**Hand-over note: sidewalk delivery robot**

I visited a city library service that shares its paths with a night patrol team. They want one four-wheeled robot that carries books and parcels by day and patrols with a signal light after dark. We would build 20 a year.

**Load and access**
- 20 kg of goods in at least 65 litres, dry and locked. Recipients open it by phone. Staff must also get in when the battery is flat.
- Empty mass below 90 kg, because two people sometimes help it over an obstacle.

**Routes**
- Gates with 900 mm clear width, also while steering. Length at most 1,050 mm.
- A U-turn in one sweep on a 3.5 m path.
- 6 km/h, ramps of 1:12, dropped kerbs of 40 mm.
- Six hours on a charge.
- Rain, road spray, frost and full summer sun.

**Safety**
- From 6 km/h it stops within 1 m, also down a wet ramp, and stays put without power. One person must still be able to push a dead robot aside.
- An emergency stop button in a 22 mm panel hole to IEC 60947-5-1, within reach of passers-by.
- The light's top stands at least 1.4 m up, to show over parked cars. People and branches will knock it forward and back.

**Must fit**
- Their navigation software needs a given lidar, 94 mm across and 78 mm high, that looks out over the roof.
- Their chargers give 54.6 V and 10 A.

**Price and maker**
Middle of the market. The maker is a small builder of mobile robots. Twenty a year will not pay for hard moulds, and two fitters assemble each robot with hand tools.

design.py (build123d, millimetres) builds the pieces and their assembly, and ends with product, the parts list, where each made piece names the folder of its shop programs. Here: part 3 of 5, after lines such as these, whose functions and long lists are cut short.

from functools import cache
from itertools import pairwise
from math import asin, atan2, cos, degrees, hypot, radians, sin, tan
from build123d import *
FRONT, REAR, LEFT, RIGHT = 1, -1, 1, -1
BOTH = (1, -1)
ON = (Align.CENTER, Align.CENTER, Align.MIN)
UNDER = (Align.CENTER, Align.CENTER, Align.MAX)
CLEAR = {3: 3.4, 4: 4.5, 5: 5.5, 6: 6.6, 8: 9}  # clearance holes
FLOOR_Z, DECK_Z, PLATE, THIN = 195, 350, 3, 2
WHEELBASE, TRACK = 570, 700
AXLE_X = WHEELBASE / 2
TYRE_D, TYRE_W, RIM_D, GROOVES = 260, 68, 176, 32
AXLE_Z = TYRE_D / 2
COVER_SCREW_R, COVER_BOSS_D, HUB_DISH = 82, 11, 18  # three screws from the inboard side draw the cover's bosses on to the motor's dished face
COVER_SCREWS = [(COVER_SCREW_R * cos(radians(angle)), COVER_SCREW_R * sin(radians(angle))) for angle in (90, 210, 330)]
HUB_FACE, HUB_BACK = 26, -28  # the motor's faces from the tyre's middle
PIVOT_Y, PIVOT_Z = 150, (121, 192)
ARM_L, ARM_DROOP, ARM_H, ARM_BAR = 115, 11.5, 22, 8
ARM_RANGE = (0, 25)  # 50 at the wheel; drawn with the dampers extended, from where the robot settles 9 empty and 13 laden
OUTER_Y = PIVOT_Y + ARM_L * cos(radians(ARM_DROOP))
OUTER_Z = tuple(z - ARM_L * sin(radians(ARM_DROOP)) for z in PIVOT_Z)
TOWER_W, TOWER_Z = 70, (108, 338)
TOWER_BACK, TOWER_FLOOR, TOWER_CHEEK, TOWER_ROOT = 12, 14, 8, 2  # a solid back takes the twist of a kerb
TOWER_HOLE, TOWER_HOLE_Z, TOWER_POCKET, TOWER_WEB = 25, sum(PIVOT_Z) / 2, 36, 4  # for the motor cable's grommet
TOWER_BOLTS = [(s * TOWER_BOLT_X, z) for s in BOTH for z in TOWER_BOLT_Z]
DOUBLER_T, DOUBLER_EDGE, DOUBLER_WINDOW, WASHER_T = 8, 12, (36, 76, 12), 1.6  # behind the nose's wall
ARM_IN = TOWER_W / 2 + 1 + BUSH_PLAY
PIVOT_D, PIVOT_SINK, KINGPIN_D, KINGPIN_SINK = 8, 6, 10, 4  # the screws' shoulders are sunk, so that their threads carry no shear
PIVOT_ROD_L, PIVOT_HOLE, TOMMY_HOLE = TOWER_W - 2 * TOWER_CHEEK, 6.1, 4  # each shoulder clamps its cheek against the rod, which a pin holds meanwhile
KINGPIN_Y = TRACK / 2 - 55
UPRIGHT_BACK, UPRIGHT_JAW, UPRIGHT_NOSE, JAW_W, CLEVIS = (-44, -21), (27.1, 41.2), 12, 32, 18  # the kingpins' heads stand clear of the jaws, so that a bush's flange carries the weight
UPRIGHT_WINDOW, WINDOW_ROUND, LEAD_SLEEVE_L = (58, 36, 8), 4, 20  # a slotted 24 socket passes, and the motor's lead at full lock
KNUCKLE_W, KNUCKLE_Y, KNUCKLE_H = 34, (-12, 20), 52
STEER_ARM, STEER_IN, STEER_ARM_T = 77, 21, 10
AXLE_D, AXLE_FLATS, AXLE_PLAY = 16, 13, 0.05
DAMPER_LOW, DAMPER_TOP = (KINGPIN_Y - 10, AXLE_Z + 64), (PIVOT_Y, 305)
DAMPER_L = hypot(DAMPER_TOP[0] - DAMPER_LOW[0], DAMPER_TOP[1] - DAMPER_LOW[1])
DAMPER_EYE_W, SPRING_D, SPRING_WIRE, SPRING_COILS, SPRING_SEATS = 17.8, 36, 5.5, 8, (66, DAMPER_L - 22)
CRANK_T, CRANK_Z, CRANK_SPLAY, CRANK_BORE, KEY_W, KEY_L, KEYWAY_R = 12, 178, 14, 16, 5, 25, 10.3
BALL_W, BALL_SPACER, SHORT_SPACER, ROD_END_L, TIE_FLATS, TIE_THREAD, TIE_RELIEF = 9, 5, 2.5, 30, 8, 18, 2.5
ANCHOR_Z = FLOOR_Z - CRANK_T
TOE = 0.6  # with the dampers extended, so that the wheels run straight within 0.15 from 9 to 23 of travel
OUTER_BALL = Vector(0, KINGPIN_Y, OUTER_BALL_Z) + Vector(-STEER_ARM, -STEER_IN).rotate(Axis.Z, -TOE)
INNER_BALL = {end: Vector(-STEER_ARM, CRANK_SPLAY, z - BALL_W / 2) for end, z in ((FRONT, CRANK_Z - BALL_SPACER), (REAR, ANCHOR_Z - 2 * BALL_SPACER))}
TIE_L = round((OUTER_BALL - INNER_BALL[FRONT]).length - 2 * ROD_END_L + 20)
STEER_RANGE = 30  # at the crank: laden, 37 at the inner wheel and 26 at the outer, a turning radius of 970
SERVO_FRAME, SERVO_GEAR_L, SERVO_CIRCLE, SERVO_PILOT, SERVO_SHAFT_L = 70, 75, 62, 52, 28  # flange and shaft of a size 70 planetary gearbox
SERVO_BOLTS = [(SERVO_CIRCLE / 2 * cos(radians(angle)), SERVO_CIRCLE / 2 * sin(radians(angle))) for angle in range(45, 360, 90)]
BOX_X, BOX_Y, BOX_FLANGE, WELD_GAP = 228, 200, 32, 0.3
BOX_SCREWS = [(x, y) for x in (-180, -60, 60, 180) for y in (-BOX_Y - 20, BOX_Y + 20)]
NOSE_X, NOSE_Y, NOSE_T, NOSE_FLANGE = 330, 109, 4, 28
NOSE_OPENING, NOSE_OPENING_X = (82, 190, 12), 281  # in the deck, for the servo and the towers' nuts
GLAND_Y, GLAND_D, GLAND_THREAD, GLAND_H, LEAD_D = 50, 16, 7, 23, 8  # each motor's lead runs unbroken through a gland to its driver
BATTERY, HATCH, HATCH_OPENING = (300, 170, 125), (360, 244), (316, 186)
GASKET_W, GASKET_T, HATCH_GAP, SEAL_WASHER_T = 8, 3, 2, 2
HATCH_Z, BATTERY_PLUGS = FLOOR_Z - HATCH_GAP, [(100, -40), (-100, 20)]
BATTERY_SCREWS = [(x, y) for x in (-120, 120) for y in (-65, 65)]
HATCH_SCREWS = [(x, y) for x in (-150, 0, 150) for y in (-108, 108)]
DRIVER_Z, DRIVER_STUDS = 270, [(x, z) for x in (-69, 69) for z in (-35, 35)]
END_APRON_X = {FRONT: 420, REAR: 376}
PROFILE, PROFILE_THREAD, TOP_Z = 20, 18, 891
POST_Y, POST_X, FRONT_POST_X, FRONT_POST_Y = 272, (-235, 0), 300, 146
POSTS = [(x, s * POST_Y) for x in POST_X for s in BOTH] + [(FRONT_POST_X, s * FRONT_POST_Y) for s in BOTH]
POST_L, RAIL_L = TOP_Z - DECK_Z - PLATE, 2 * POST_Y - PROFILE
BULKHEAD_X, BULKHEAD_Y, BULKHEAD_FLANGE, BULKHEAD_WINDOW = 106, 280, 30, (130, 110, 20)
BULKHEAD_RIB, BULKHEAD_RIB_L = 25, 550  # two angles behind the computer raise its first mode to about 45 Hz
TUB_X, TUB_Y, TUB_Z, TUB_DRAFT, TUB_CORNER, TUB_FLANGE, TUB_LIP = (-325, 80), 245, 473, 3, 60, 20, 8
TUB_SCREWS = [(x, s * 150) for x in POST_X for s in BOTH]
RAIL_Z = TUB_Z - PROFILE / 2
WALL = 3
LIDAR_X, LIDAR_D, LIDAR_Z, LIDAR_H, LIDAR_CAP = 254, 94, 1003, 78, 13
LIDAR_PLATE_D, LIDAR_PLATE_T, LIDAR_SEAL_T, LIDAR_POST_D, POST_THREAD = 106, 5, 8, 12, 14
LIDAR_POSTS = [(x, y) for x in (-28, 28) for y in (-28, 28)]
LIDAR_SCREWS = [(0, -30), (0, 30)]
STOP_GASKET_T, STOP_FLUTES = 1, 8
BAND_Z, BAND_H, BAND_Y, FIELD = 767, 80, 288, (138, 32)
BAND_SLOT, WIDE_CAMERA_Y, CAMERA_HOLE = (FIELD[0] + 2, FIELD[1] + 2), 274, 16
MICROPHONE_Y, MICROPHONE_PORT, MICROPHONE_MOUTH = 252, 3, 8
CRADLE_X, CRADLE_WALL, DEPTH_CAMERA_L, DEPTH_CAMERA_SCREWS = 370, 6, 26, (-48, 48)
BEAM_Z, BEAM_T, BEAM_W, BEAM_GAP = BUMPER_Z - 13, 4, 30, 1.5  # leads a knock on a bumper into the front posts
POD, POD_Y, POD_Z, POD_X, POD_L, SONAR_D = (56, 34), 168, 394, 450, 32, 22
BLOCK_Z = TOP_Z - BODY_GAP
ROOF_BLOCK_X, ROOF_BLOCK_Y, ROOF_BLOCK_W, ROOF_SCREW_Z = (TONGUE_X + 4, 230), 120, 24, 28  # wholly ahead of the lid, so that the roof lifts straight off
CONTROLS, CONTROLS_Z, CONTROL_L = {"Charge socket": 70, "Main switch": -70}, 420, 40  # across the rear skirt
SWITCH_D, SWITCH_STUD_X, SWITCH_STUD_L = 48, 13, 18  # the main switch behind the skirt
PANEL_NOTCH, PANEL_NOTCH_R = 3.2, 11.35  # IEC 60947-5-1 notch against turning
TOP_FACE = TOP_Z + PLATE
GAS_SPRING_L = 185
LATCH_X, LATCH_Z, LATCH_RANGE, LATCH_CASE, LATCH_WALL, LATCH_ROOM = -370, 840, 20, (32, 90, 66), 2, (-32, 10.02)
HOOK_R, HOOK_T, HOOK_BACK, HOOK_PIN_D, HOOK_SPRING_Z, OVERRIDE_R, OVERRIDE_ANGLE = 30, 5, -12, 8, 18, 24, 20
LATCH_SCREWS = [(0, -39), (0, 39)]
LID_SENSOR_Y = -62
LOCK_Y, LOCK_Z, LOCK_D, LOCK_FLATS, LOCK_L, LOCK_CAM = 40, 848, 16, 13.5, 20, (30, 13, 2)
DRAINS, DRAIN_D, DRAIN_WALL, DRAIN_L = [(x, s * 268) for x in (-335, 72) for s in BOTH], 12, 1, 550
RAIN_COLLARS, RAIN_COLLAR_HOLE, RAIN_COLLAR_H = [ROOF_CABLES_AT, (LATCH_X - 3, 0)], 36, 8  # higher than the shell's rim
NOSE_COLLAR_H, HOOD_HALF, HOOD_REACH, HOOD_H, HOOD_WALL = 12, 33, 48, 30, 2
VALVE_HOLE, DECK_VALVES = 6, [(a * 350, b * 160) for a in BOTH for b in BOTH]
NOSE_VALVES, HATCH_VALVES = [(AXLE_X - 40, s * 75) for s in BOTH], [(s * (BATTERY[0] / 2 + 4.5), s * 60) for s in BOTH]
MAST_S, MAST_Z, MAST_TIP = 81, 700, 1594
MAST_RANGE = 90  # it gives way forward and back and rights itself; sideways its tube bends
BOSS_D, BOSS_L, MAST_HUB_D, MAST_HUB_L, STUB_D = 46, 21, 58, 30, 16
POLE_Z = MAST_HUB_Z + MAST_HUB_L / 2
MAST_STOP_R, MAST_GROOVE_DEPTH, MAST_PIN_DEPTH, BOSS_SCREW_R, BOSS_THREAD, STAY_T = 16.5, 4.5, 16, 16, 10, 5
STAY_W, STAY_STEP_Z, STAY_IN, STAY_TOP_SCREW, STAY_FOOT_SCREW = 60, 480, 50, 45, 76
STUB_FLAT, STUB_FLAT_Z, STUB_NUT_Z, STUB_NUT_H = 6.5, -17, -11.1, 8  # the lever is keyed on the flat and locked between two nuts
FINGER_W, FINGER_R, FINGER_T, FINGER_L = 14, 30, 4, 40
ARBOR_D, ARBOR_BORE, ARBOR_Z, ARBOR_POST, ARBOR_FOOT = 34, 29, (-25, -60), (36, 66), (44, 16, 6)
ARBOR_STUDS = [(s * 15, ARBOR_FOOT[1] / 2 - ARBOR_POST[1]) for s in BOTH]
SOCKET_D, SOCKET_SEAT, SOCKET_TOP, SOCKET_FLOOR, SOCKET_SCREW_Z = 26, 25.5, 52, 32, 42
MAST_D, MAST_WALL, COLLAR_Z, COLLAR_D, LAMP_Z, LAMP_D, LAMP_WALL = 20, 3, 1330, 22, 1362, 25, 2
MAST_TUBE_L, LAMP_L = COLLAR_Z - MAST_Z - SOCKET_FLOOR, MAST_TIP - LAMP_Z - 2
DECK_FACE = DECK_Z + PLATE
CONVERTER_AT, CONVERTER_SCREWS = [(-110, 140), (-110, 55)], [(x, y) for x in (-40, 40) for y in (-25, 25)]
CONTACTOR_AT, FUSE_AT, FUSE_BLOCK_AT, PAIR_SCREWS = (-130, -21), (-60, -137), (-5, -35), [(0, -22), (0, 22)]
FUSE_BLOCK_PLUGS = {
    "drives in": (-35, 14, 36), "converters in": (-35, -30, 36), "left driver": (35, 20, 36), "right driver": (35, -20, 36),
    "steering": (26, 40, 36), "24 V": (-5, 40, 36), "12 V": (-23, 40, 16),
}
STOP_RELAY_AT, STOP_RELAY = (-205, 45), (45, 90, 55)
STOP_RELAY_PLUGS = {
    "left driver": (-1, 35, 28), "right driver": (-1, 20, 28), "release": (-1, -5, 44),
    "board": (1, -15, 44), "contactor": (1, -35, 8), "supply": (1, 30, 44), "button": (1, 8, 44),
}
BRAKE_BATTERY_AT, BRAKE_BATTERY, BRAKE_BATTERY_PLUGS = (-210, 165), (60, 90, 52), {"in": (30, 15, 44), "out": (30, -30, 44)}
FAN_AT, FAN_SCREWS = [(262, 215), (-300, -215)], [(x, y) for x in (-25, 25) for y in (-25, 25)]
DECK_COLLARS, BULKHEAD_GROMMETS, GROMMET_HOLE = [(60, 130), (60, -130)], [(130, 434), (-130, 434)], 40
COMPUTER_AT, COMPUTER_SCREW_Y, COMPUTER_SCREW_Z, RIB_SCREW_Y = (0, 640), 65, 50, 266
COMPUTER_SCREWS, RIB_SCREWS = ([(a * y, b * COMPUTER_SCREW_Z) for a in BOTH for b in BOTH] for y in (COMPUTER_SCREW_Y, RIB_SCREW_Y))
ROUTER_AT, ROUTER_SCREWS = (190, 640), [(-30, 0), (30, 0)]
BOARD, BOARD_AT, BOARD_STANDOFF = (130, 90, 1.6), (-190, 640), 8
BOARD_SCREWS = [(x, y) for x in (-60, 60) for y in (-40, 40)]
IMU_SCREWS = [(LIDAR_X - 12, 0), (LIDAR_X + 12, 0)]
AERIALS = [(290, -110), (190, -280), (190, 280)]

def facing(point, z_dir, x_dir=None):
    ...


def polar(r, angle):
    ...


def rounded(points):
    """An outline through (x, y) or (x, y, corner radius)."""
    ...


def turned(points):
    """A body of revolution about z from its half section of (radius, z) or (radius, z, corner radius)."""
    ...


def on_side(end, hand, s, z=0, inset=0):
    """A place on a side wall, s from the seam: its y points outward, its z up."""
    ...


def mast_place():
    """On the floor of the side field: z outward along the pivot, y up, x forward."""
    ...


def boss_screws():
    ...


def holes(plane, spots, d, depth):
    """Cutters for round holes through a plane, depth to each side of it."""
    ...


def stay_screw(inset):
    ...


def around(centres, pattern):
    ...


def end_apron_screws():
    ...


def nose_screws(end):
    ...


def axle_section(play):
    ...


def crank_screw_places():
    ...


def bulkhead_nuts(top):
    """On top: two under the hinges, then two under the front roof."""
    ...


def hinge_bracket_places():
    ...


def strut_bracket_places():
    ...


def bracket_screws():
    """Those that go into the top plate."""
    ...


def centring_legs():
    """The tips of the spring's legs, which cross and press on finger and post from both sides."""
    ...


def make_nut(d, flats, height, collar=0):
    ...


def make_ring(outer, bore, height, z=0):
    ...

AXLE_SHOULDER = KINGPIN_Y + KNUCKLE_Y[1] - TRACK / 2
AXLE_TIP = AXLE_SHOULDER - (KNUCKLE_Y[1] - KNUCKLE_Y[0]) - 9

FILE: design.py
def make_motor_rim():
    rim, face, dish = RIM_D / 2, HUB_FACE, HUB_DISH
    inside = [(0, face - 3), (17, face - 3), (17, 22), (20, 22), (20, 10), (25, 10), (25, 22), (65, 22), (69, dish - 3), (76, dish - 3), (76, 3 - face)]
    with BuildPart() as part:
        add(turned([*inside, (rim, 3 - face), (rim, dish - 3), (rim + 4, dish - 3), (rim + 4, face), (rim + 1, face), (rim, dish), (72, dish), (67, face), (0, face)]))
        add(holes(Plane.XY, COVER_SCREWS, CLEAR[4], face), mode=Mode.SUBTRACT)
    return part.part


def make_motor_cover():
    rim, inner = RIM_D / 2, 3 - HUB_FACE
    with BuildPart() as part:
        add(turned([(16, HUB_BACK - 3), (58, HUB_BACK - 3, 6), (66, HUB_BACK + 2, 6), (rim + 4, HUB_BACK + 2), (rim + 4, inner), (76, inner), (76, inner + 2), (68, inner + 2), (56, HUB_BACK + 1), (25, HUB_BACK + 1), (25, -10), (20, -10), (20, -22), (16, -22)]))
        with Locations((0, 0, HUB_BACK + 2)):
            with PolarLocations(rim - 6, 6):
                Cylinder(3.8, 2.2, align=UNDER)
        add(holes(Plane.XY, COVER_SCREWS, CLEAR[4], -HUB_BACK), mode=Mode.SUBTRACT)
    return part.part


def make_motor_axle():
    with BuildPart() as part:
        with BuildSketch(Plane.XY.offset(AXLE_TIP)):
            add(axle_section(0))
        extrude(amount=AXLE_SHOULDER - AXLE_TIP)
        add(turned([(0, AXLE_SHOULDER), (11, AXLE_SHOULDER), (11, -22.1), (8.47, -22.1), (8.47, 22), (0, 22)]))
        Cylinder(4.3, -AXLE_TIP, align=UNDER, mode=Mode.SUBTRACT)
    return part.part


def make_motor_sleeve():  # moulded on the lead, whose bend it spreads; it passes the knuckle's flats and the nut
    r, end = LEAD_D / 2, AXLE_TIP - LEAD_SLEEVE_L
    return turned([(r, AXLE_TIP), (AXLE_FLATS / 2 - 0.3, AXLE_TIP), (r + 0.7, end), (r, end)])


def make_motor_stator():  # 18 teeth
    with BuildPart() as part:
        with BuildSketch():
            with PolarLocations(57, 18):
                Rectangle(22, 8)
            with PolarLocations(67, 18):
                Rectangle(4, 20)
            Circle(68.4, mode=Mode.INTERSECT)
            Circle(48)
            Circle(42, mode=Mode.SUBTRACT)
        extrude(amount=14, both=True)
        with BuildSketch(Plane.XY.offset(-8)):
            Circle(42)
            Circle(8.47, mode=Mode.SUBTRACT)
            with PolarLocations(26, 6):
                Circle(7, mode=Mode.SUBTRACT)
        extrude(amount=4)
    return part.part


def make_motor_windings():
    with BuildPart() as coil:
        with BuildSketch(Plane.YZ.offset(50)):
            RectangleRounded(16, 37, 6)
            Rectangle(8, 28, mode=Mode.SUBTRACT)
        extrude(amount=14)
    with BuildPart() as part:
        add(make_ring(108, 102, 3, -19.5))
        with PolarLocations(0, 18):
            add(coil.part)
    return part.part


def make_motor_magnets():  # 20 magnets on their iron ring
    with BuildPart() as part:
        with BuildSketch():
            Circle(76)
            Circle(72, mode=Mode.SUBTRACT)
            with PolarLocations(71, 20):
                Rectangle(4, 18)
        extrude(amount=14, both=True)
    return part.part


def make_motor_bearing():  # 6203-2RS
    return turned([(8.5, 0), (11.5, 0), (11.5, 0.6), (17, 0.6), (17, 0), (20, 0), (20, 12), (17, 12), (17, 11.4), (11.5, 11.4), (11.5, 12), (8.5, 12)])


def make_motor_seal():  # DIN 3760, 22 x 32 x 6, its lip as moulded
    return turned([(11.2, -30), (16, -30), (16, -24), (14.5, -24), (14.5, -28.5), (12.5, -28.5), (12.5, -25), (10.3, -25), (10.3, -27)])


def make_motor_encoder():  # with the three Hall sensors
    with BuildPart() as part:
        add(make_ring(80, 54, 1.6, -9.6))
        with Locations((0, 0, -9.6)):
            with PolarLocations(32, 4):
                Box(7, 9, 3, align=UNDER)
    return part.part

def make_motor_brake():  # spring-applied
    return turned([(26, -4), (41, -4), (41, 14), (39, 14), (39, 15), (41, 15), (41, 21.7), (26, 21.7)])


# ---------------------------------------------------------------- coil-over damper, bought whole; z from its lower eye to its upper


def damper_length(angle):
    y, z = [a - b for a, b in zip(polar(ARM_L, angle - ARM_DROOP), polar(ARM_L, -ARM_DROOP))]
    return hypot(DAMPER_TOP[0] - DAMPER_LOW[0] - y, DAMPER_TOP[1] - DAMPER_LOW[1] - z)


DAMPER_BODY = 112
DAMPER_OUT, DAMPER_IN = damper_length(ARM_RANGE[0]) - DAMPER_L, DAMPER_L - damper_length(ARM_RANGE[1])


def with_eye(section, z):
    with BuildPart() as part:
        add(turned(section))
        with Locations(Location((0, 0, z), (0, 90, 0))):
            Cylinder(10, DAMPER_EYE_W - 3)
            Cylinder(7, DAMPER_EYE_W)
            Cylinder(4.05, DAMPER_EYE_W, mode=Mode.SUBTRACT)
    return part.part


def make_damper_body():
    seat, r = SPRING_SEATS[0], SPRING_D / 2 + 1
    return with_eye([(0, 6), (6, 6), (7, 16), (12, 20), (12, seat - 7), (r, seat - 7), (r, seat), (12, seat), (12, DAMPER_BODY), (5.05, DAMPER_BODY), (5.05, DAMPER_BODY - 8), (10, DAMPER_BODY - 8), (10, 24), (0, 24)], 0)


def make_damper_rod():
    seat, r, piston, buffer = SPRING_SEATS[1], SPRING_D / 2 + 1, DAMPER_BODY - 8 - DAMPER_OUT, DAMPER_BODY + DAMPER_IN
    return with_eye([(0, piston - 10), (9.95, piston - 10), (9.95, piston), (5, piston), (5, buffer), (9, buffer), (11.5, seat), (r, seat), (r, seat + 4), (7, seat + 9), (6, DAMPER_L - 6), (0, DAMPER_L - 6)], DAMPER_L)


def coil_spring(d, wire, coils, low, high):
    r, rise = (d - wire) / 2, high - low - wire
    with BuildPart() as part:
        with BuildLine():
            path = Helix(rise / coils, rise, r, center=(0, 0, low + wire / 2))
        with BuildSketch(Plane(path @ 0, z_dir=path % 0)):
            Circle(wire / 2)
        sweep(is_frenet=True)
    return part.part


def make_damper_spring():
    return coil_spring(SPRING_D, SPRING_WIRE, SPRING_COILS, *SPRING_SEATS)


def gas_spring_eye(x, way):
    with BuildPart() as part:
        with Locations((x + way * 6.5, 0, 0)):
            Box(13, 9.6, 6)
        with Locations(Location((x + way * 14.5, 0, 0), (0, 90, 0))):
            Cylinder(5.4, 3)
        with Locations((x, 0, 0)):
            Cylinder(6, 6)
            Hole(6.1 / 2)
    return part.part


def make_gas_spring_tube():
    with BuildPart() as part:
        with Locations(Rot(0, 90, 0)):
            add(turned([(0, 16), (7.5, 16, 3), (7.5, 106, 1.5), (3.1, 106), (3.1, 22), (0, 22)]))
        add(gas_spring_eye(0, 1))
    return part.part


def make_gas_spring_rod():
    with BuildPart() as part:
        with Locations(Location((GAS_SPRING_L - 16, 0, 0), (0, 90, 0))):
            Cylinder(3, 85, align=UNDER)
        add(gas_spring_eye(GAS_SPRING_L, -1))
    return part.part


# ---------------------------------------------------------------- bought electrics; each stands on its mounting face, z = 0


def casing(size, screws=(), thread=4, plugs=(), fins=0):
    """A closed unit with tapped holes in its base. Plugs: (x, y, z) of their middles, on its faces."""
    length, width, height = size
    with BuildPart() as part:
        Box(*size, align=ON)
        fillet(part.edges().filter_by(Axis.Z), min(6, width / 8))
        if fins:
            with Locations((0, 0, height)):
                with GridLocations(length / (fins + 1), 0, fins, 1):
                    Box(length / (fins + 1) / 1.6, width, height / 5, align=UNDER, mode=Mode.SUBTRACT)
        for spot in plugs:
            with Locations(spot):
                Box(12, 12, 12)
        for spot in screws:
            with Locations(spot):
                Cylinder(thread / 2, 2.5 * thread, align=ON, mode=Mode.SUBTRACT)
    return part.part


def make_battery():  # its plugs are on top, where a hand reaches them once the hatch is let down
    return casing(BATTERY, BATTERY_SCREWS, 5, [(x, y, BATTERY[2]) for x, y in BATTERY_PLUGS])


def make_motor_driver():
    with BuildPart() as part:
        add(casing((122, 97, 31), plugs=[(s * 61, y, 17) for s in BOTH for y in (0, 18)], fins=9))
        Box(150, 97, 3, align=ON)
        with Locations(*[(s * 67, -18, 17) for s in BOTH]):
            Box(12, 22, 24)  # a motor's two plugs: three phases, and twelve small contacts
        with Locations(*DRIVER_STUDS):
            Hole(CLEAR[4] / 2)
    return part.part


def make_steering_servo():
    with BuildPart() as part:
        add(casing((SERVO_FRAME, SERVO_FRAME, SERVO_GEAR_L), SERVO_BOLTS, 5))
        with Locations((0, 0, SERVO_GEAR_L)):
            add(casing((57, 57, 80), plugs=[(-28.5, y, 12) for y in (-12, 12)]))
        Cylinder(SERVO_PILOT / 2, 5, align=UNDER)
        with Locations((0, 0, -5)):
            Cylinder(20 / 2 + 0.05, 25, align=ON, mode=Mode.SUBTRACT)
    return part.part


def make_steering_shaft():
    top, r = CRANK_Z + CRANK_T - FLOOR_Z - NOSE_T, CRANK_BORE / 2
    end = top - SERVO_SHAFT_L
    with BuildPart() as part:
        add(turned([(0, end), (r - 0.5, end), (r, end + 0.5), (r, top), (20 / 2, top), (20 / 2, 19.9), (0, 19.9)]))
        with Locations((0.5 - r, 0, top - 1)):
            Box(KEY_W, KEY_W - 0.02, KEY_L, align=UNDER)  # parallel key
    return part.part


def make_contactor():
    with BuildPart() as part:
        add(casing((50, 58, 12), PAIR_SCREWS))
        with Locations((0, 0, 12)):
            Cylinder(24, 42, align=ON)
        with Locations((14, 0, 54), (-14, 0, 54)):
            Cylinder(6, 14, align=ON)
    return part.part


def make_fuse_holder():
    return casing((70, 56, 28), PAIR_SCREWS, plugs=[(35, 0, 16), (-35, 0, 16)])


def make_fuse_block():
    return casing((70, 80, 48), PAIR_SCREWS, plugs=FUSE_BLOCK_PLUGS.values())


def make_stop_relay():
    return casing(STOP_RELAY, PAIR_SCREWS, plugs=[(end * STOP_RELAY[0] / 2, y, z) for end, y, z in STOP_RELAY_PLUGS.values()])


def make_brake_battery():
    return casing(BRAKE_BATTERY, PAIR_SCREWS, plugs=BRAKE_BATTERY_PLUGS.values())


def make_converter():
    return casing((100, 70, 34), CONVERTER_SCREWS, plugs=[(50, y, 16) for y in (-20, 0, 20)], fins=9)


def make_computer():
    return casing((160, 130, 60), COMPUTER_SCREWS, plugs=[(x, s * 65, 28) for x in range(-60, 61, 20) for s in BOTH], fins=13)


def make_router():
    return casing((100, 80, 28), ROUTER_SCREWS, plugs=[(x, s * 40, 14) for x in (-25, 0, 25) for s in BOTH])


def make_inertial_unit():
    return casing((36, 30, 16), [(x - LIDAR_X, y) for x, y in IMU_SCREWS], plugs=[(-18, 0, 9)])


def make_aerial():
    return turned([(0, 0), (24, 0), (24, 14, 8), (0, 14)])


def make_lid_sensor():
    return casing((20, 12, 7))


def make_fan():
    with BuildPart() as part:
        add(casing((60, 60, 25), FAN_SCREWS))
        Cylinder(57 / 2, 25, align=ON, mode=Mode.SUBTRACT)
        Cylinder(31 / 2, 23, align=ON)
        with PolarLocations(22, 3):
            Box(16, 3, 3, align=ON)
        with Locations(*[Rot(0, 0, 360 / 7 * k) * Pos(21, 0, 14) * Rot(40, 0, 0) for k in range(7)]):
            Box(12, 16, 1)
    return part.part


def make_panel_nut():
    return make_nut(22, 26, 6)


def panel_body(section):
    """A control's body with its lug for the panel's notch."""
    with BuildPart() as part:
        add(turned(section))
        with Locations((0, PANEL_NOTCH_R, -0.3)):
            Cylinder(PANEL_NOTCH / 2 - 0.2, WALL - 0.6, align=UNDER)
    return part.part


def collared(collar, height):
    return [(0, height), (collar / 2, height, 1.2), (collar / 2, 0), (11, 0), (11, -13), (10.4, -13), (10.4, -CONTROL_L), (0, -CONTROL_L)]


def key_switch(section, z):
    with BuildPart() as part:
        add(panel_body(section))
        add(turned([(0, z), (9, z), (9, z + 6, 1), (0, z + 6)]))
        with Locations((0, 0, z + 6)):
            Box(2, 8, 16, mode=Mode.SUBTRACT)  # keyway
    return part.part


def make_main_switch():  # fitted from behind, with its nut outside
    r, seat = SWITCH_D / 2, -WALL - 0.04
    with BuildPart() as part:
        add(key_switch([(0, 10), (11, 10), (11, seat), (15, seat), (15, seat - 1), (r, seat - 1, 2), (r, -CONTROL_L, 2), (0, -CONTROL_L)], 10))
        with Locations(*[(s * SWITCH_STUD_X, 0, -CONTROL_L) for s in BOTH]):
            Cylinder(8 / 2, SWITCH_STUD_L, align=UNDER)
            Cylinder(15 / 2, SWITCH_STUD_L - 4, align=UNDER)  # cable lug and nut under a boot
    return part.part


def make_brake_release():
    return key_switch(collared(29.5, 6), 6)


def make_charge_socket():
    return panel_body(collared(30, 10))


def make_stop_body():
    return panel_body([(0, -13), (11, -13), (11, STOP_GASKET_T), (14.75, STOP_GASKET_T), (14.75, 11, 1.2), (9.17, 11), (9.17, 5), (0, 5)])


def make_stop_head():
    with BuildPart() as part:
        add(turned([(0, 10.2), (9.02, 10.2), (9.02, 20), (20, 20, 1.5), (20, 39, 9.5), (0, 39)]))
        with Locations((0, 0, 24)):
            with PolarLocations(21.5, STOP_FLUTES):  # flutes for the fingers
                Cylinder(5, 15, align=ON, mode=Mode.SUBTRACT)
        with BuildSketch(Plane.XY.offset(39)):  # arrows that show the way to turn
            for angle in (0, 120, 240):
                SlotArc(CenterArc((0, 0), 7.6, angle, 60), 1.4)
                with Locations(Location(polar(7.6, angle), angle + 30)):
                    RegularPolygon(2.8, 3)
        extrude(amount=-0.7, mode=Mode.SUBTRACT)
    return part.part


def make_stop_contacts():
    with BuildPart() as part:
        with Locations((0, 0, -16)):
            Box(29.5, 29.5, 6)
        fillet(part.edges().filter_by(Axis.Z), 2)
        with Locations((5, 0, -33), (-5, 0, -33)):
            Box(9.7, 38, 28)
        with Locations((0, 0, -39)):
            with GridLocations(10, 38, 2, 2):
                Box(4.5, 12, 4.5, mode=Mode.SUBTRACT)  # the wire goes in at the block's end
        with Locations((0, 0, -47)):
            with GridLocations(10, 28, 2, 2):
                Cylinder(3.25, 6, mode=Mode.SUBTRACT)
                with Locations((0, 0, 2.2)):
                    Cylinder(2.75, 2.4)  # terminal screw
    return part.part


def make_lidar():
    r, top = LIDAR_D / 2, LIDAR_H - LIDAR_CAP
    with BuildPart() as part:
        add(turned([(0, -4), (6, -4), (6, 0), (r, 0), (r, top), (0, top)]))
        with Locations(*LIDAR_SCREWS):
            Cylinder(5 / 2, 10, align=ON, mode=Mode.SUBTRACT)
    return part.part


def make_lidar_cap():
    return turned([(0, LIDAR_H - LIDAR_CAP), (LIDAR_D / 2, LIDAR_H - LIDAR_CAP), (LIDAR_D / 2, LIDAR_H - 2, 2), (0, LIDAR_H)])


def make_depth_camera():  # it looks level through one dark glass, and ranges the ground from 0.85 m ahead of the bumpers
    return casing((FIELD[0] - 1, FIELD[1] - 1, DEPTH_CAMERA_L), [(y, 0) for y in DEPTH_CAMERA_SCREWS], plugs=[(0, 0, 0)])


def make_wide_camera():
    r = CAMERA_HOLE / 2 - 0.1
    return turned([(0, -24), (r, -24), (r, 0), (r + 3, 0), (r + 2, 1.5), (r - 1, 1.5), (r - 3, 5, 6), (0, 5)])


def make_sonar():
    r = SONAR_D / 2 - 0.1
    return turned([(0, -24), (r, -24), (r, 0), (r + 1.2, 0), (r + 1.2, 1.4), (0, 1.4)])


def make_speaker():
    return turned([(0, 7), (10, 7), (26.5, 1), (26.5, 0), (30, 0), (30, 3), (16, 10), (16, 18), (0, 18)])


def make_microphone():  # its boot's snout sits in the port
    snout = MICROPHONE_PORT / 2 - 0.05
    return turned([(0, 1), (0.9, 1), (0.9, -WALL), (snout, -WALL), (snout, 0), (4.5, 0), (7, 1), (7, 8), (0, 8)])


def make_light_stick():
    return turned([(0, 0), (4.9, 0), (4.9, LAMP_L + 5), (0, LAMP_L + 5)])


# ---------------------------------------------------------------- slam latch and its key lock, bought whole; the latch is drawn from its hook's pivot


def make_latch_case():
    (length, width, height), (left, right), top = LATCH_CASE, LATCH_ROOM, TOP_Z - LATCH_Z
    room = length - 2 * LATCH_WALL
    with BuildPart() as part:
        with Locations((0, 0, top - height)):
            add(casing(LATCH_CASE, plugs=[(6, -38, 0)]))
        with Locations((0, (left + right) / 2, top - LATCH_WALL)):
            Box(room, right - left, height - 2 * LATCH_WALL, align=UNDER, mode=Mode.SUBTRACT)
        with Locations((0, 0, top)):
            Box(room, 2 * right, LATCH_WALL, align=UNDER, mode=Mode.SUBTRACT)  # mouth for the striker
            with Locations(*LATCH_SCREWS):
                Cylinder(5 / 2, 10, align=UNDER, mode=Mode.SUBTRACT)
        add(holes(Plane.YZ, [(0, 0)], HOOK_PIN_D + 0.1, length), mode=Mode.SUBTRACT)
    return part.part


def make_latch_hook():
    """The striker's bar slides down its 62 degree nose; the key lock's cam lifts the pin on its lever."""
    r, half, pin = HOOK_R + 0.2, LATCH_CASE[0] / 2, polar(OVERRIDE_R, OVERRIDE_ANGLE)
    with BuildPart() as part:
        with BuildSketch(Plane.YZ):
            add(rounded([(10, -10, 10), (10, 12, 2), (-4, 18, 3), (-4, r, 1), (5, r), (5, r + 1), (-3, r + 16, 2), (HOOK_BACK, r + 16, 4), (HOOK_BACK, -10, 10)]))
        extrude(amount=HOOK_T / 2, both=True)
        Cylinder(HOOK_PIN_D / 2 + 2, 2 * (half - LATCH_WALL - 0.2), rotation=(0, 90, 0))
        Cylinder(HOOK_PIN_D / 2, 2 * (half + 1), rotation=(0, 90, 0))
        with BuildSketch(Plane.YZ.offset(-half - 1)):
            SlotCenterPoint(Vector(pin) / 2, pin, 10)
        extrude(amount=-2)
        with Locations(facing((-half - 1, *pin), (-1, 0, 0))):
            Cylinder(5 / 2, 14, align=ON)
    return part.part


def make_latch_spring():
    return coil_spring(6, 0.6, 9, 0, HOOK_BACK - LATCH_ROOM[0])


def lock_section(play):
    with BuildSketch() as section:
        Circle(LOCK_D / 2 + play)
        Rectangle(LOCK_FLATS + 2 * play, 2 * LOCK_D, mode=Mode.INTERSECT)
    return section.sketch


def make_lock_barrel():
    with BuildPart() as part:
        extrude(lock_section(0), -LOCK_L)
        add(turned([(0, 0), (9.5, 0), (9.5, 2, 1), (0, 2)]))
        Hole(11.1 / 2)
        with Locations((0, 0, 2)):
            Hole(13.2 / 2, 1.1)
    return part.part


def make_lock_plug():
    with BuildPart() as part:
        add(turned([(0, -LOCK_L - 0.2), (5.5, -LOCK_L - 0.2), (5.5, 1), (6.5, 1), (6.5, 2), (0, 2)]))
        Box(7, 7, LOCK_L + 0.2 + LOCK_CAM[2], align=UNDER)  # square for the cam
        Box(1.6, 7, 16, mode=Mode.SUBTRACT)  # keyway
    return part.part


def make_lock_cam():  # with its screw
    reach, width, t = LOCK_CAM
    with BuildPart() as part:
        with BuildSketch(Plane.XY.offset(-LOCK_L - 0.2)):
            with Locations((0, (width / 2 - reach) / 2)):
                RectangleRounded(width, reach + width / 2, 3)
            Rectangle(7.1, 7.1, mode=Mode.SUBTRACT)
        extrude(amount=-t)
        with Locations((0, 0, -LOCK_L - 0.2 - t)):
            Cylinder(11 / 2, 3, align=UNDER)
    return part.part


# ---------------------------------------------------------------- where each copy goes, in the order of assembly
# Screws and nuts without a lock of their own go in with thread locker, which the joins leave out
# Cameras, sonars, speaker and microphones are "glued" with silicone, which seals them and is cut to change them

UP, DOWN, AHEAD, ASTERN = (0, 0, 1), (0, 0, -1), (1, 0, 0), (-1, 0, 0)
CORNERS = {"front left": (FRONT, LEFT), "front right": (FRONT, RIGHT), "rear left": (REAR, LEFT), "rear right": (REAR, RIGHT)}
PLACES, BODIES, JOINS, JOINTS, LOOPS, STOPS, SPRINGS, DRIVES, WHEELS = {}, {"frame": []}, [], [], [], [], [], [], []


def spot(at, x=0, y=0, z=0):
    return [round(v, 3) for v in (at * Pos(x, y, z)).position]


def way(at, x=0, y=0, z=0):
    return [round(v, 5) for v in (at * Pos(x, y, z)).position - at.position]


def copy(piece, at, body="frame"):
    PLACES.setdefault(piece, []).append(at)
    name = f"{piece}-{len(PLACES[piece])}"
    BODIES.setdefault(body, []).append(name)
    return name


def step(steps, names, coming=None, travel=0, **more):
    steps.append({"put": names, **({"from": list(coming), "travel": travel} if coming else {}), **more})
    return names


def put(steps, piece, at, coming=None, travel=0, body="frame", **joined):
    """One copy; glue=, press=, weld= or snap= name the copy that it is joined to."""
    name = step(steps, [copy(piece, at, body)], coming, travel)[0]
    JOINS.extend([name, other, how] for how, others in joined.items() for other in ([others] if isinstance(others, str) else others))
    return name


def fasten(steps, piece, places, travel, body="frame", **joined):
    """Copies that each come from the side their own z points to, or from the other side if travel is negative."""
    batches, names = {}, []
    for at in places:
        names.append(copy(piece, at, body))
        batches.setdefault(tuple(way(at, z=1 if travel > 0 else -1)), []).append(names[-1])
    for coming, batch in batches.items():
        step(steps, batch, coming, abs(travel))
    JOINS.extend([name, other, how] for how, other in joined.items() for name in names)
    return names


def fit_group(steps, name, inner, coming=None, travel=0, **more):
    steps.append({"group": name, "steps": inner})
    step(steps, ["@" + name], coming, travel, **more)


def level(spots, z, towards=UP):
    return [facing((x, y, z), towards) for x, y in spots]


def hinge(name, on, moves, at, axis, **more):
    JOINTS.append({"name": name, "type": "hinge", "on": on, "moves": moves, "at": list(at), "axis": list(axis), **more})


def axle_place(end):
    return Pos(end * AXLE_X, 0, 0) * Rot(0, 0, 90 - 90 * end)


def corner_place(end, hand):
    """Under the middle of an axle, y outward."""
    return Pos(end * AXLE_X, 0, 0) * Rot(0, 0, 90 - 90 * hand)


def knuckle_place(end, hand):
    """On the kingpin at axle height, y outward along the axle."""
    return corner_place(end, hand) * Pos(0, KINGPIN_Y, AXLE_Z) * Rot(0, 0, -end * hand * TOE)


def build_chassis(order):
    box = put(order, "Chassis box", Pos())
    noses = {FRONT: put(order, "Front nose", Pos(), AHEAD, 30, weld=box), REAR: put(order, "Rear nose", Rot(0, 0, 180), ASTERN, 30, weld=box)}
    for end, carrier in noses.items():
        fasten(order, "Clinch nut M5", level(nose_screws(end), DECK_Z - NOSE_T, DOWN), 10, press=carrier)
        fasten(order, "Nose drain valve", level([(end * x, y) for x, y in NOSE_VALVES], FLOOR_Z + NOSE_T), 15, snap=carrier)
    fasten(order, "Clinch nut M5", level(HATCH_SCREWS, FLOOR_Z + PLATE) + level(BOX_SCREWS, DECK_Z - PLATE, DOWN), 10, press=box)
    for hand in BOTH:
        fasten(order, "Stud M4x12", [facing((x, hand * BOX_Y, DRIVER_Z + z), (0, -hand, 0)) for x, z in DRIVER_STUDS], -20, press=box)
        put(order, "Motor driver", facing((0, hand * (BOX_Y - PLATE), DRIVER_Z), (0, -hand, 0), (hand, 0, 0)), (0, -hand, 0), 40)
        fasten(order, "Lock nut M4", [facing((x, hand * (BOX_Y - PLATE - 3), DRIVER_Z + z), (0, -hand, 0)) for x, z in DRIVER_STUDS], 35)


def build_steering(order):
    seat = Pos(AXLE_X, 0, FLOOR_Z + NOSE_T)
    servo = step(order, [copy("Steering servo", seat), copy("Steering shaft", seat, "steering crank")], UP, 180)
    fasten(order, "Screw M5x12", level(around([(AXLE_X, 0)], SERVO_BOLTS), FLOOR_Z, DOWN), 20)
    put(order, "Steering crank", Pos(AXLE_X, 0, CRANK_Z), DOWN, 40, "steering crank", clamp=servo[1])
    fasten(order, "Clamp screw", [Pos(AXLE_X, 0, CRANK_Z) * at for at in crank_screw_places()], 26, "steering crank")
    put(order, "Toe anchor", axle_place(REAR) * Pos(0, 0, ANCHOR_Z), DOWN, 30)
    fasten(order, "Screw M5x16", level(around([(-AXLE_X, 0)], SERVO_BOLTS), FLOOR_Z + NOSE_T), 160)
    fasten(order, "Cable gland", level([(end * AXLE_X, hand * GLAND_Y) for end, hand in CORNERS.values()], FLOOR_Z, DOWN), 30)
    hinge("steering", "frame", "steering crank", (AXLE_X, 0, CRANK_Z), UP, range=[-STEER_RANGE, STEER_RANGE])
    DRIVES.append({"joint": "steering", "by": servo, "rated": 16, "peak": 40, "speed": 60, "brake": False})


def build_links(order, name, at, end):
    """Tower, wishbones and upright of one corner; at has y outward."""
    out, along = way(at, y=1), way(at, x=1)
    lower, upper, upright = (f"{name} {link}" for link in ("lower arm", "upper arm", "upright"))
    links = []
    tower = put(links, "Suspension tower", at)
    fasten(links, "Tower grommet", [at * facing((0, NOSE_Y + TOWER_WEB, TOWER_HOLE_Z), (0, 1, 0))], 15, snap=tower)
    for body, z in zip((lower, upper), PIVOT_Z):
        arm_at, arm = at * Pos(0, PIVOT_Y, z) * Rot(-ARM_DROOP, 0, 0), []
        wishbone = put(arm, "Wishbone", arm_at, body=body)
        fasten(arm, "Pivot bush", [arm_at * facing((s * ARM_IN, y, 0), (-s, 0, 0)) for s in BOTH for y in (0, ARM_L)], 12, body, press=wishbone)
        put(links, "Pivot rod", at * facing((-PIVOT_ROD_L / 2, PIVOT_Y, z), AHEAD), out, 30)
        fit_group(links, body, arm, out, 40)
        fasten(links, "Pivot screw", [at * facing((s * (TOWER_W / 2 - PIVOT_SINK), PIVOT_Y, z), (s, 0, 0)) for s in BOTH], 30)
    fit_group(order, f"{name} links", links, out, 120)
    fasten(order, "Screw M8x40", [at * facing((x, NOSE_Y + TOWER_BACK, z), (0, 1, 0)) for x, z in TOWER_BOLTS], 70)
    inside = at * facing((0, NOSE_Y - NOSE_T, 0), (0, -1, 0), AHEAD)
    fasten(order, "Tower doubler", [inside], 26)
    for piece, z in (("Washer M8", DOUBLER_T), ("Lock nut M8", DOUBLER_T + WASHER_T)):
        fasten(order, piece, [inside * Pos(*bolt, z) for bolt in TOWER_BOLTS], 18)
    pin, carrier = at * Pos(0, KINGPIN_Y, AXLE_Z), []
    block = put(carrier, "Upright", pin, body=upright)
    fasten(carrier, "Kingpin bush", [pin * facing((0, 0, s * UPRIGHT_JAW[0]), (0, 0, -s)) for s in BOTH], 18, upright, press=block)
    fit_group(order, upright, carrier, out, 40)
    fasten(order, "Pivot screw", [at * facing((s * (TOWER_W / 2 - PIVOT_SINK), OUTER_Y, z), (s, 0, 0)) for s in BOTH for z in OUTER_Z], 30, upright)
    hinge(f"{name} suspension", "frame", lower, spot(at, 0, PIVOT_Y, PIVOT_Z[0]), along, range=list(ARM_RANGE), holds_by="load")  # the robot's weight works against the damper's spring
    hinge(upright, lower, upright, spot(at, 0, OUTER_Y, OUTER_Z[0]), along)
    hinge(upper, "frame", upper, spot(at, 0, PIVOT_Y, PIVOT_Z[1]), along)
    LOOPS.append({"between": [upper, upright], "at": spot(at, 0, OUTER_Y, OUTER_Z[1]), "axis": along})


def build_wheel(order, name, end, hand):
    pin, knuckle, wheel = knuckle_place(end, hand), f"{name} knuckle", f"{name} wheel"
    out, hub = way(pin, y=1), pin * facing((0, TRACK / 2 - KINGPIN_Y, 0), (0, 1, 0), AHEAD)
    fixed = [copy(f"Motor {piece}", hub, knuckle) for piece in ("stator", "axle", "sleeve", "windings", "encoder", "brake")]
    turning = [copy(piece, hub, wheel) for piece in ("Motor magnets", "Motor rim", "Tyre", "Motor cover", "Motor seal")]
    bearings = [copy("Motor bearing", hub * Pos(0, 0, z), wheel) for z in (-22, 10)]
    inner, disc = [], []
    step(inner, fixed + turning + bearings)
    cover = put(disc, "Wheel cover", hub, body=wheel)
    fasten(disc, "Insert M4", [hub * at for at in level(COVER_SCREWS, HUB_DISH, DOWN)], 15, wheel, press=cover)
    fit_group(inner, f"{wheel} cover", disc, out, 30)
    fasten(inner, "Screw M4x50", [hub * at for at in level(COVER_SCREWS, HUB_BACK + 2, DOWN)], 60, wheel)
    put(inner, "Knuckle", pin * Rot(0, 90 - 90 * end * hand, 0), way(pin, y=-1), 70, knuckle)
    fasten(inner, "Nut M16", [pin * facing((0, KNUCKLE_Y[0], 0), (0, -1, 0), AHEAD)], 40, knuckle)
    fit_group(order, wheel, inner, out, 80)
    fasten(order, "Kingpin screw", [pin * facing((0, 0, s * (KNUCKLE_H / 2 - KINGPIN_SINK)), (0, 0, s)) for s in BOTH], 40, knuckle)
    hinge(f"{name} kingpin", f"{name} upright", knuckle, spot(pin), UP)
    hinge(wheel, knuckle, wheel, spot(hub), way(pin, y=hand))
    DRIVES.append({"joint": wheel, "by": [fixed[0], turning[0]], "rated": 15, "peak": 35, "speed": 1200, "brake": True})
    WHEELS.append([wheel, turning[2]])


def build_damper(order, name, at, end, hand):
    tube_body, rod_body, upright, s = f"{name} damper", f"{name} damper rod", f"{name} upright", end * hand
    axis = at * facing((0, *DAMPER_LOW), (0, DAMPER_TOP[0] - DAMPER_LOW[0], DAMPER_TOP[1] - DAMPER_LOW[1]), AHEAD)
    unit = [copy("Damper body", axis, tube_body), copy("Damper rod", axis, rod_body), copy("Damper spring", axis, rod_body)]
    body, rod, spring = step(order, unit, path=[way(at, y=14, z=17), way(at, z=150)])
    for eye, carrier in ((DAMPER_LOW, upright), (DAMPER_TOP, "frame")):
        fasten(order, "Screw M8x45", [at * facing((s * JAW_W / 2, *eye), (s, 0, 0))], 90, carrier)
        fasten(order, "Lock nut M8", [at * facing((-s * JAW_W / 2, *eye), (-s, 0, 0))], 20, carrier)
    hinge(tube_body, upright, tube_body, spot(axis), way(at, x=1))
    JOINTS.append({"name": f"{name} damper stroke", "type": "slide", "on": tube_body, "moves": rod_body, "at": spot(axis, z=DAMPER_BODY), "axis": way(axis, z=1)})
    LOOPS.append({"between": [rod_body, "frame"], "at": spot(axis, z=DAMPER_L), "axis": way(at, x=1)})
    STOPS.extend({"joint": f"{name} suspension", "at": angle, "between": [body, rod]} for angle in ARM_RANGE)
    SPRINGS.append({"copy": spring, "from": [tube_body, spot(axis, z=SPRING_SEATS[0])], "to": [rod_body, spot(axis, z=SPRING_SEATS[1])]})


def build_tie_rod(order, name, end, hand):
    rod, knuckle, anchor = f"{name} tie rod", f"{name} knuckle", "steering crank" if end == FRONT else "frame"
    outer, inner = [Vector(end * (AXLE_X + ball.X), hand * ball.Y, ball.Z) for ball in (OUTER_BALL, INNER_BALL[end])]
    steps, inward = [], (inner - outer).normalized()
    put(steps, "Tie rod", facing((outer + inner - inward * TIE_L) / 2, inward), body=rod)
    for ball, away, holder, eye, nut in ((outer, -inward, knuckle, "Rod end", "Jam nut M6"), (inner, inward, anchor, "Left-hand rod end", "Left-hand jam nut")):
        at = facing(ball, away, AHEAD)
        fasten(steps, nut, [at * Pos(0, 0, -ROD_END_L - 3)], 25, rod)
        step(steps, [copy(eye, at, rod), copy(f"{eye} ball", Pos(ball) * Rot(90, 0, 0), holder)], way(at, z=1), 20)
    spacers = [Pos(inner) * Pos(0, 0, BALL_W / 2 + k * BALL_SPACER) for k in range(1 if end == FRONT else 2)]
    put(order, "Short spacer", Pos(outer) * Pos(0, 0, -BALL_W / 2 - SHORT_SPACER), UP, 10, knuckle)
    for at in spacers[::-1]:
        put(order, "Ball spacer", at, DOWN, 20, anchor)
    fit_group(order, rod, steps, (-end, 0, 0), 30)
    fasten(order, "Screw M6x30", [facing(outer + (0, 0, BALL_W / 2), UP)], 45, knuckle)
    fasten(order, "Lock nut M6", [facing((outer.X, outer.Y, AXLE_Z - STEER_ARM_T / 2), DOWN)], 20, knuckle)
    fasten(order, "Screw M6x25" if end == FRONT else "Screw M6x30", [facing(inner - (0, 0, BALL_W / 2), DOWN)], 40, anchor)
    JOINTS.append({"name": rod, "type": "ball", "on": knuckle, "moves": rod, "at": list(outer), "axis": list(inward)})
    LOOPS.append({"between": [rod, anchor], "type": "ball", "at": list(inner)})


def build_bulkhead():
    steps, face = [], BULKHEAD_X + THIN
    on_wall = lambda y, z, x=face: facing((x, y, z), AHEAD, (0, 1, 0))
    wall = put(steps, "Bulkhead", Pos())
    fasten(steps, "Clinch nut M5", level(bulkhead_nuts(True), TOP_Z - THIN, DOWN) + level(bulkhead_nuts(False), DECK_FACE + THIN), 10, press=wall)
    fasten(steps, "Board standoff", [on_wall(*p, BULKHEAD_X) for p in around([BOARD_AT], BOARD_SCREWS)], -15, press=wall)
    fasten(steps, "Thin grommet", [on_wall(*p) for p in BULKHEAD_GROMMETS], 15, snap=wall)
    put(steps, "Power board", on_wall(*BOARD_AT, face + BOARD_STANDOFF), AHEAD, 30)
    fasten(steps, "Screw M3x8", [on_wall(*p, face + BOARD_STANDOFF + BOARD[2]) for p in around([BOARD_AT], BOARD_SCREWS)], 25)
    for s in BOTH:
        z = COMPUTER_AT[1] + s * (COMPUTER_SCREW_Z + BULKHEAD_RIB / 2 + THIN)
        put(steps, "Bulkhead rib", facing((BULKHEAD_X, -s * BULKHEAD_RIB_L / 2, z), (0, s, 0), (0, 0, -s)), ASTERN, 30)
    fasten(steps, "Screw M4x12", [facing((BULKHEAD_X - THIN, *p), ASTERN) for p in around([COMPUTER_AT], RIB_SCREWS)], 15)
    fasten(steps, "Lock nut M4", [on_wall(*p) for p in around([COMPUTER_AT], RIB_SCREWS)], 15)
    for piece, centre, pattern, x in (("Computer", COMPUTER_AT, COMPUTER_SCREWS, BULKHEAD_X - THIN), ("Router", ROUTER_AT, ROUTER_SCREWS, BULKHEAD_X)):
        put(steps, piece, on_wall(*centre), AHEAD, 30)
        fasten(steps, "Screw M4x10", [facing((x, *p), ASTERN) for p in around([centre], pattern)], 15)
    return steps

def build_deck(order):
    steps = []
    deck = put(steps, "Deck", Pos(0, 0, DECK_Z))
    fasten(steps, "Clinch nut M5", level(end_apron_screws(), DECK_FACE), 10, press=deck)
    put(steps, "Deck seal", Pos(), UP, 15, glue=deck)
    fasten(steps, "Rain collar", level(DECK_COLLARS, DECK_FACE), 15, glue=deck)
    fasten(steps, "Nose collar", [Pos(end * NOSE_OPENING_X, 0, DECK_FACE) for end in BOTH], 15, glue=deck)
    fasten(steps, "Drain valve", level(DECK_VALVES, DECK_FACE), 15, snap=deck)
    units = [("Converter 24 V", CONVERTER_AT[0], CONVERTER_SCREWS), ("Converter 12 V", CONVERTER_AT[1], CONVERTER_SCREWS), ("Contactor", CONTACTOR_AT, PAIR_SCREWS), ("Fuse holder", FUSE_AT, PAIR_SCREWS)]
    units += [("Fuse block", FUSE_BLOCK_AT, PAIR_SCREWS), ("Stop relay", STOP_RELAY_AT, PAIR_SCREWS), ("Brake battery", BRAKE_BATTERY_AT, PAIR_SCREWS)]
    for piece, centre, pattern in units:
        put(steps, piece, Pos(*centre, DECK_FACE), UP, 30)
        fasten(steps, "Screw M4x10", level(around([centre], pattern), DECK_Z, DOWN), 15)
    for x, y in FAN_AT:
        put(steps, "Fan", Pos(x, y, DECK_FACE), UP, 30)
        put(steps, "Fan hood", Pos(x, y, DECK_Z) * Rot(0, 0, 180 * (y < 0)), DOWN, 30)
        fasten(steps, "Screw M4x40", level(around([(x, y)], FAN_SCREWS), DECK_Z - HOOD_H, DOWN), 45)
    for end in BOTH:
        put(steps, "End apron", Rot(0, 0, 90 - 90 * end) * Pos(END_APRON_X[end], 0, 0), DOWN, 30)
    fasten(steps, "Screw M5x10", level(end_apron_screws(), DECK_Z - THIN, DOWN), 20)
    fasten(steps, "Frame post", [Pos(x, y, DECK_FACE) * Rot(0, 0, 90 * (x == FRONT_POST_X)) for x, y in POSTS], 30)
    fasten(steps, "Screw M6x16", level(POSTS, DECK_Z, DOWN), 25)
    put(steps, "Bumper beam", Pos(), AHEAD, 30)
    fasten(steps, "Screw M6x35", [facing((FRONT_POST_X - PROFILE / 2, s * FRONT_POST_Y, RAIL_Z), ASTERN) for s in BOTH], 45)
    fasten(steps, "Lock nut M6", [facing((FRONT_POST_X + PROFILE / 2 + BEAM_T, s * FRONT_POST_Y, RAIL_Z), AHEAD) for s in BOTH], 20)
    for x in POST_X:
        rail = []
        bar = put(rail, "Tub rail", facing((x, -RAIL_L / 2, RAIL_Z), (0, 1, 0), AHEAD))
        for y in [b for a, b in TUB_SCREWS if a == x]:
            put(rail, "Slot nut", Pos(x, y, TUB_Z - 1.8) * Rot(0, 0, 90), (0, y / abs(y), 0), 130)
        fit_group(steps, bar.lower(), rail, ASTERN, 40)
        fasten(steps, "Screw M6x35", [facing((x, s * (POST_Y + PROFILE / 2), RAIL_Z), (0, s, 0)) for s in BOTH], 45)
    fit_group(steps, "bulkhead", build_bulkhead(), UP, 30)
    fasten(steps, "Screw M5x10", level(bulkhead_nuts(False), DECK_Z, DOWN), 20)
    fit_group(order, "deck", steps, UP, 150)  # on a bead of non-setting sealant, which also packs its cable ways; left out
    fasten(order, "Screw M5x10", level(BOX_SCREWS + nose_screws(FRONT) + nose_screws(REAR), DECK_FACE), 20)


def build_latch(steps):
    at, screws = Pos(LATCH_X, 0, LATCH_Z), around([(LATCH_X, 0)], LATCH_SCREWS)
    seat = at * facing((0, LATCH_ROOM[0], HOOK_SPRING_Z), (0, 1, 0))
    case, hook, spring = step(steps, [copy("Latch case", at), copy("Latch hook", at, "latch"), copy("Latch spring", seat)], DOWN, 30)
    fasten(steps, "Sealing washer", level(screws, TOP_FACE), 10)
    fasten(steps, "Screw M5x12", level(screws, TOP_FACE + SEAL_WASHER_T), 15)
    hinge("latch", "frame", "latch", spot(at), AHEAD, range=[0, LATCH_RANGE])
    STOPS.append({"joint": "latch", "at": 0, "between": [hook, case]})
    SPRINGS.append({"copy": spring, "from": ["frame", spot(seat)], "to": ["latch", spot(at, 0, HOOK_BACK, HOOK_SPRING_Z)]})
    DRIVES.append({"joint": "latch", "by": [case, hook], "rated": 1.2, "peak": 2.5, "speed": 60, "brake": False})


def build_lidar():
    steps = []
    plate = put(steps, "Lidar plate", Pos(LIDAR_X, 0, LIDAR_Z - LIDAR_PLATE_T))
    posts = around([(LIDAR_X, 0)], LIDAR_POSTS)
    fasten(steps, "Lidar post", level(posts, TOP_FACE), -20)
    fasten(steps, "Sunk screw M5x16", level(posts, LIDAR_Z - 0.1), 25)
    step(steps, [copy(piece, Pos(LIDAR_X, 0, LIDAR_Z)) for piece in ("Lidar", "Lidar cap")], UP, 20)
    fasten(steps, "Screw M5x12", level(around([(LIDAR_X, 0)], LIDAR_SCREWS), LIDAR_Z - LIDAR_PLATE_T, DOWN), 20)
    put(steps, "Lidar seal", Pos(LIDAR_X, 0, LIDAR_Z), UP, 90, glue=plate)
    return steps


def build_top(order):
    steps = []
    plate = put(steps, "Top plate", Pos(0, 0, TOP_Z))  # screws without a sealing washer are bedded in sealant; left out
    fasten(steps, "Clinch nut M5", level(bracket_screws(), TOP_Z, DOWN), 10, press=plate)
    fasten(steps, "Rain collar", level(RAIN_COLLARS, TOP_FACE), 15, glue=plate)
    put(steps, "Rim seal", Pos(), UP, 15, glue=plate)
    fasten(steps, "Hinge bracket", hinge_bracket_places(), 20)
    fasten(steps, "Strut bracket", strut_bracket_places(), 20)
    fasten(steps, "Screw M5x10", level(bracket_screws(), TOP_FACE + PLATE), 20)
    fasten(steps, "Aerial", level(AERIALS, TOP_FACE), 20, glue=plate)
    put(steps, "Lid sensor", Pos(LATCH_X, LID_SENSOR_Y, TOP_Z) * Rot(180, 0, 0), DOWN, 20, glue=plate)
    put(steps, "Inertial unit", Pos(LIDAR_X, 0, TOP_FACE), UP, 20)
    fasten(steps, "Screw M4x10", level(IMU_SCREWS, TOP_Z, DOWN), 15)
    build_latch(steps)
    fit_group(steps, "lidar", build_lidar(), UP, 40)
    fasten(steps, "Screw M5x12", level(around([(LIDAR_X, 0)], LIDAR_POSTS), TOP_Z, DOWN), 20)
    fit_group(order, "top plate", steps, UP, 100)
    fasten(order, "Screw M6x16", level(POSTS, TOP_FACE), 25)
    fasten(order, "Roof bracket", [Pos(0, hand * ROOF_BLOCK_Y, TOP_FACE) for hand in BOTH], 20)
    fasten(order, "Screw M5x12", level(bulkhead_nuts(True), TOP_FACE + PLATE), 20)
    for x, y in DRAINS:
        put(order, "Drain tube", Pos(x, y, TOP_FACE - DRAIN_L), UP, DRAIN_L + 10, glue=[plate, "Deck-1"])


def build_mast(steps):
    at, boss_steps, stay_steps, mast, righting = mast_place(), [], [], [], []
    out, up, back = way(at, z=1), way(at, y=1), -WALL - STAY_T
    boss = put(boss_steps, "Mast boss", at)
    fasten(boss_steps, "Mast bush", [at * Pos(0, 0, BOSS_L)], 25, press=boss)
    fit_group(steps, "mast boss", boss_steps, out, 30)
    stay = put(stay_steps, "Mast stay", on_side(FRONT, RIGHT, MAST_S))
    nuts = level([stay_screw(STAY_FOOT_SCREW)], DECK_FACE + STAY_T) + level([stay_screw(STAY_TOP_SCREW)], BLOCK_Z - STAY_T, DOWN)
    fasten(stay_steps, "Clinch nut M5", nuts, 10, press=stay)
    fasten(stay_steps, "Stud M4x20", [at * facing((x, y, -WALL), DOWN) for x, y in ARBOR_STUDS], -25, press=stay)
    fit_group(steps, "mast stay", stay_steps, way(at, z=-1), 60)
    fasten(steps, "Sunk screw M4x16", [at * facing((x, y, back + 0.12), DOWN) for x, y in boss_screws()], 25)
    pole = at * facing((0, 0, POLE_Z), (0, 1, 0), AHEAD)
    hub = put(mast, "Mast hub", at, body="mast")
    fasten(mast, "Mast stop pin", [at * Pos(*polar(MAST_STOP_R, -90), BOSS_L - 3)], -25, "mast", glue=hub)
    put(mast, "Mast O-ring", at * Pos(0, 0, 12), way(at, z=-1), 50, "mast")
    socket = put(mast, "Mast socket", pole, up, 30, "mast", glue=hub)
    staff = put(mast, "Mast tube", pole * Pos(0, 0, SOCKET_FLOOR), up, 30, "mast", glue=socket)  # the epoxy also seals the socket's mouth
    fasten(mast, "Set screw M3x3", [pole * facing((MAST_D / 2 + 3, 0, SOCKET_SCREW_Z), AHEAD)], 10, "mast")
    collar = put(mast, "Lamp collar", pole * Pos(0, 0, COLLAR_Z - MAST_Z), up, 30, "mast", glue=staff)
    put(mast, "Light stick", pole * Pos(0, 0, LAMP_Z - MAST_Z - 15), up, 40, "mast", glue=collar)
    lens = put(mast, "Lamp tube", pole * Pos(0, 0, LAMP_Z - MAST_Z), up, 240, "mast", glue=collar)
    put(mast, "Lamp cap", pole * Pos(0, 0, LAMP_Z - MAST_Z + LAMP_L), up, 20, "mast", glue=lens)
    fit_group(steps, "mast", mast, out, 70)
    inward = lambda z: [at * facing((0, 0, z), DOWN)]
    fasten(steps, "Friction washer", inward(back), 30, "mast")
    fasten(steps, "Disc spring", inward(back - 1.5), 30, "mast")  # set to 300 N: 0.8 N m of friction damps the swing
    fasten(steps, "Nut M16", inward(STUB_NUT_Z), 30, "mast")
    fasten(steps, "Mast lever", [at * Pos(0, 0, STUB_NUT_Z - STUB_NUT_H)], -30, "mast")
    fasten(steps, "Nut M16", inward(STUB_NUT_Z - STUB_NUT_H - FINGER_T), 45, "mast")
    put(righting, "Spring arbor", at)
    spring = put(righting, "Centring spring", at, out, 60)
    fit_group(steps, "centring spring", righting, way(at, z=-1), 60)
    fasten(steps, "Lock nut M4", [at * facing((x, y, back - ARBOR_FOOT[2]), DOWN) for x, y in ARBOR_STUDS], 70)
    hinge("mast", "frame", "mast", spot(at), out, range=[-MAST_RANGE, MAST_RANGE])
    resting, carried = centring_legs()
    SPRINGS.append({"copy": spring, "from": ["frame", spot(at, *resting)], "to": ["mast", spot(at, *carried)], "window": True})
    STOPS.extend({"joint": "mast", "at": angle, "between": ["Mast stop pin-1", boss]} for angle in (-MAST_RANGE, MAST_RANGE))


def bond_block(steps, piece, at, inserts, wall, coming, travel=30):
    inner = []
    block = put(inner, piece, at)
    fasten(inner, "Insert M5", inserts, 15, press=block)  # knurled and melted in
    fit_group(steps, block.lower(), inner, coming, travel)
    JOINS.append([block, wall, "glue"])
    return block


def bond_top_block(steps, piece, at, insert, wall, coming):
    put(steps, "Body pad", insert, UP, 10, glue=bond_block(steps, piece, at, [insert], wall, coming))
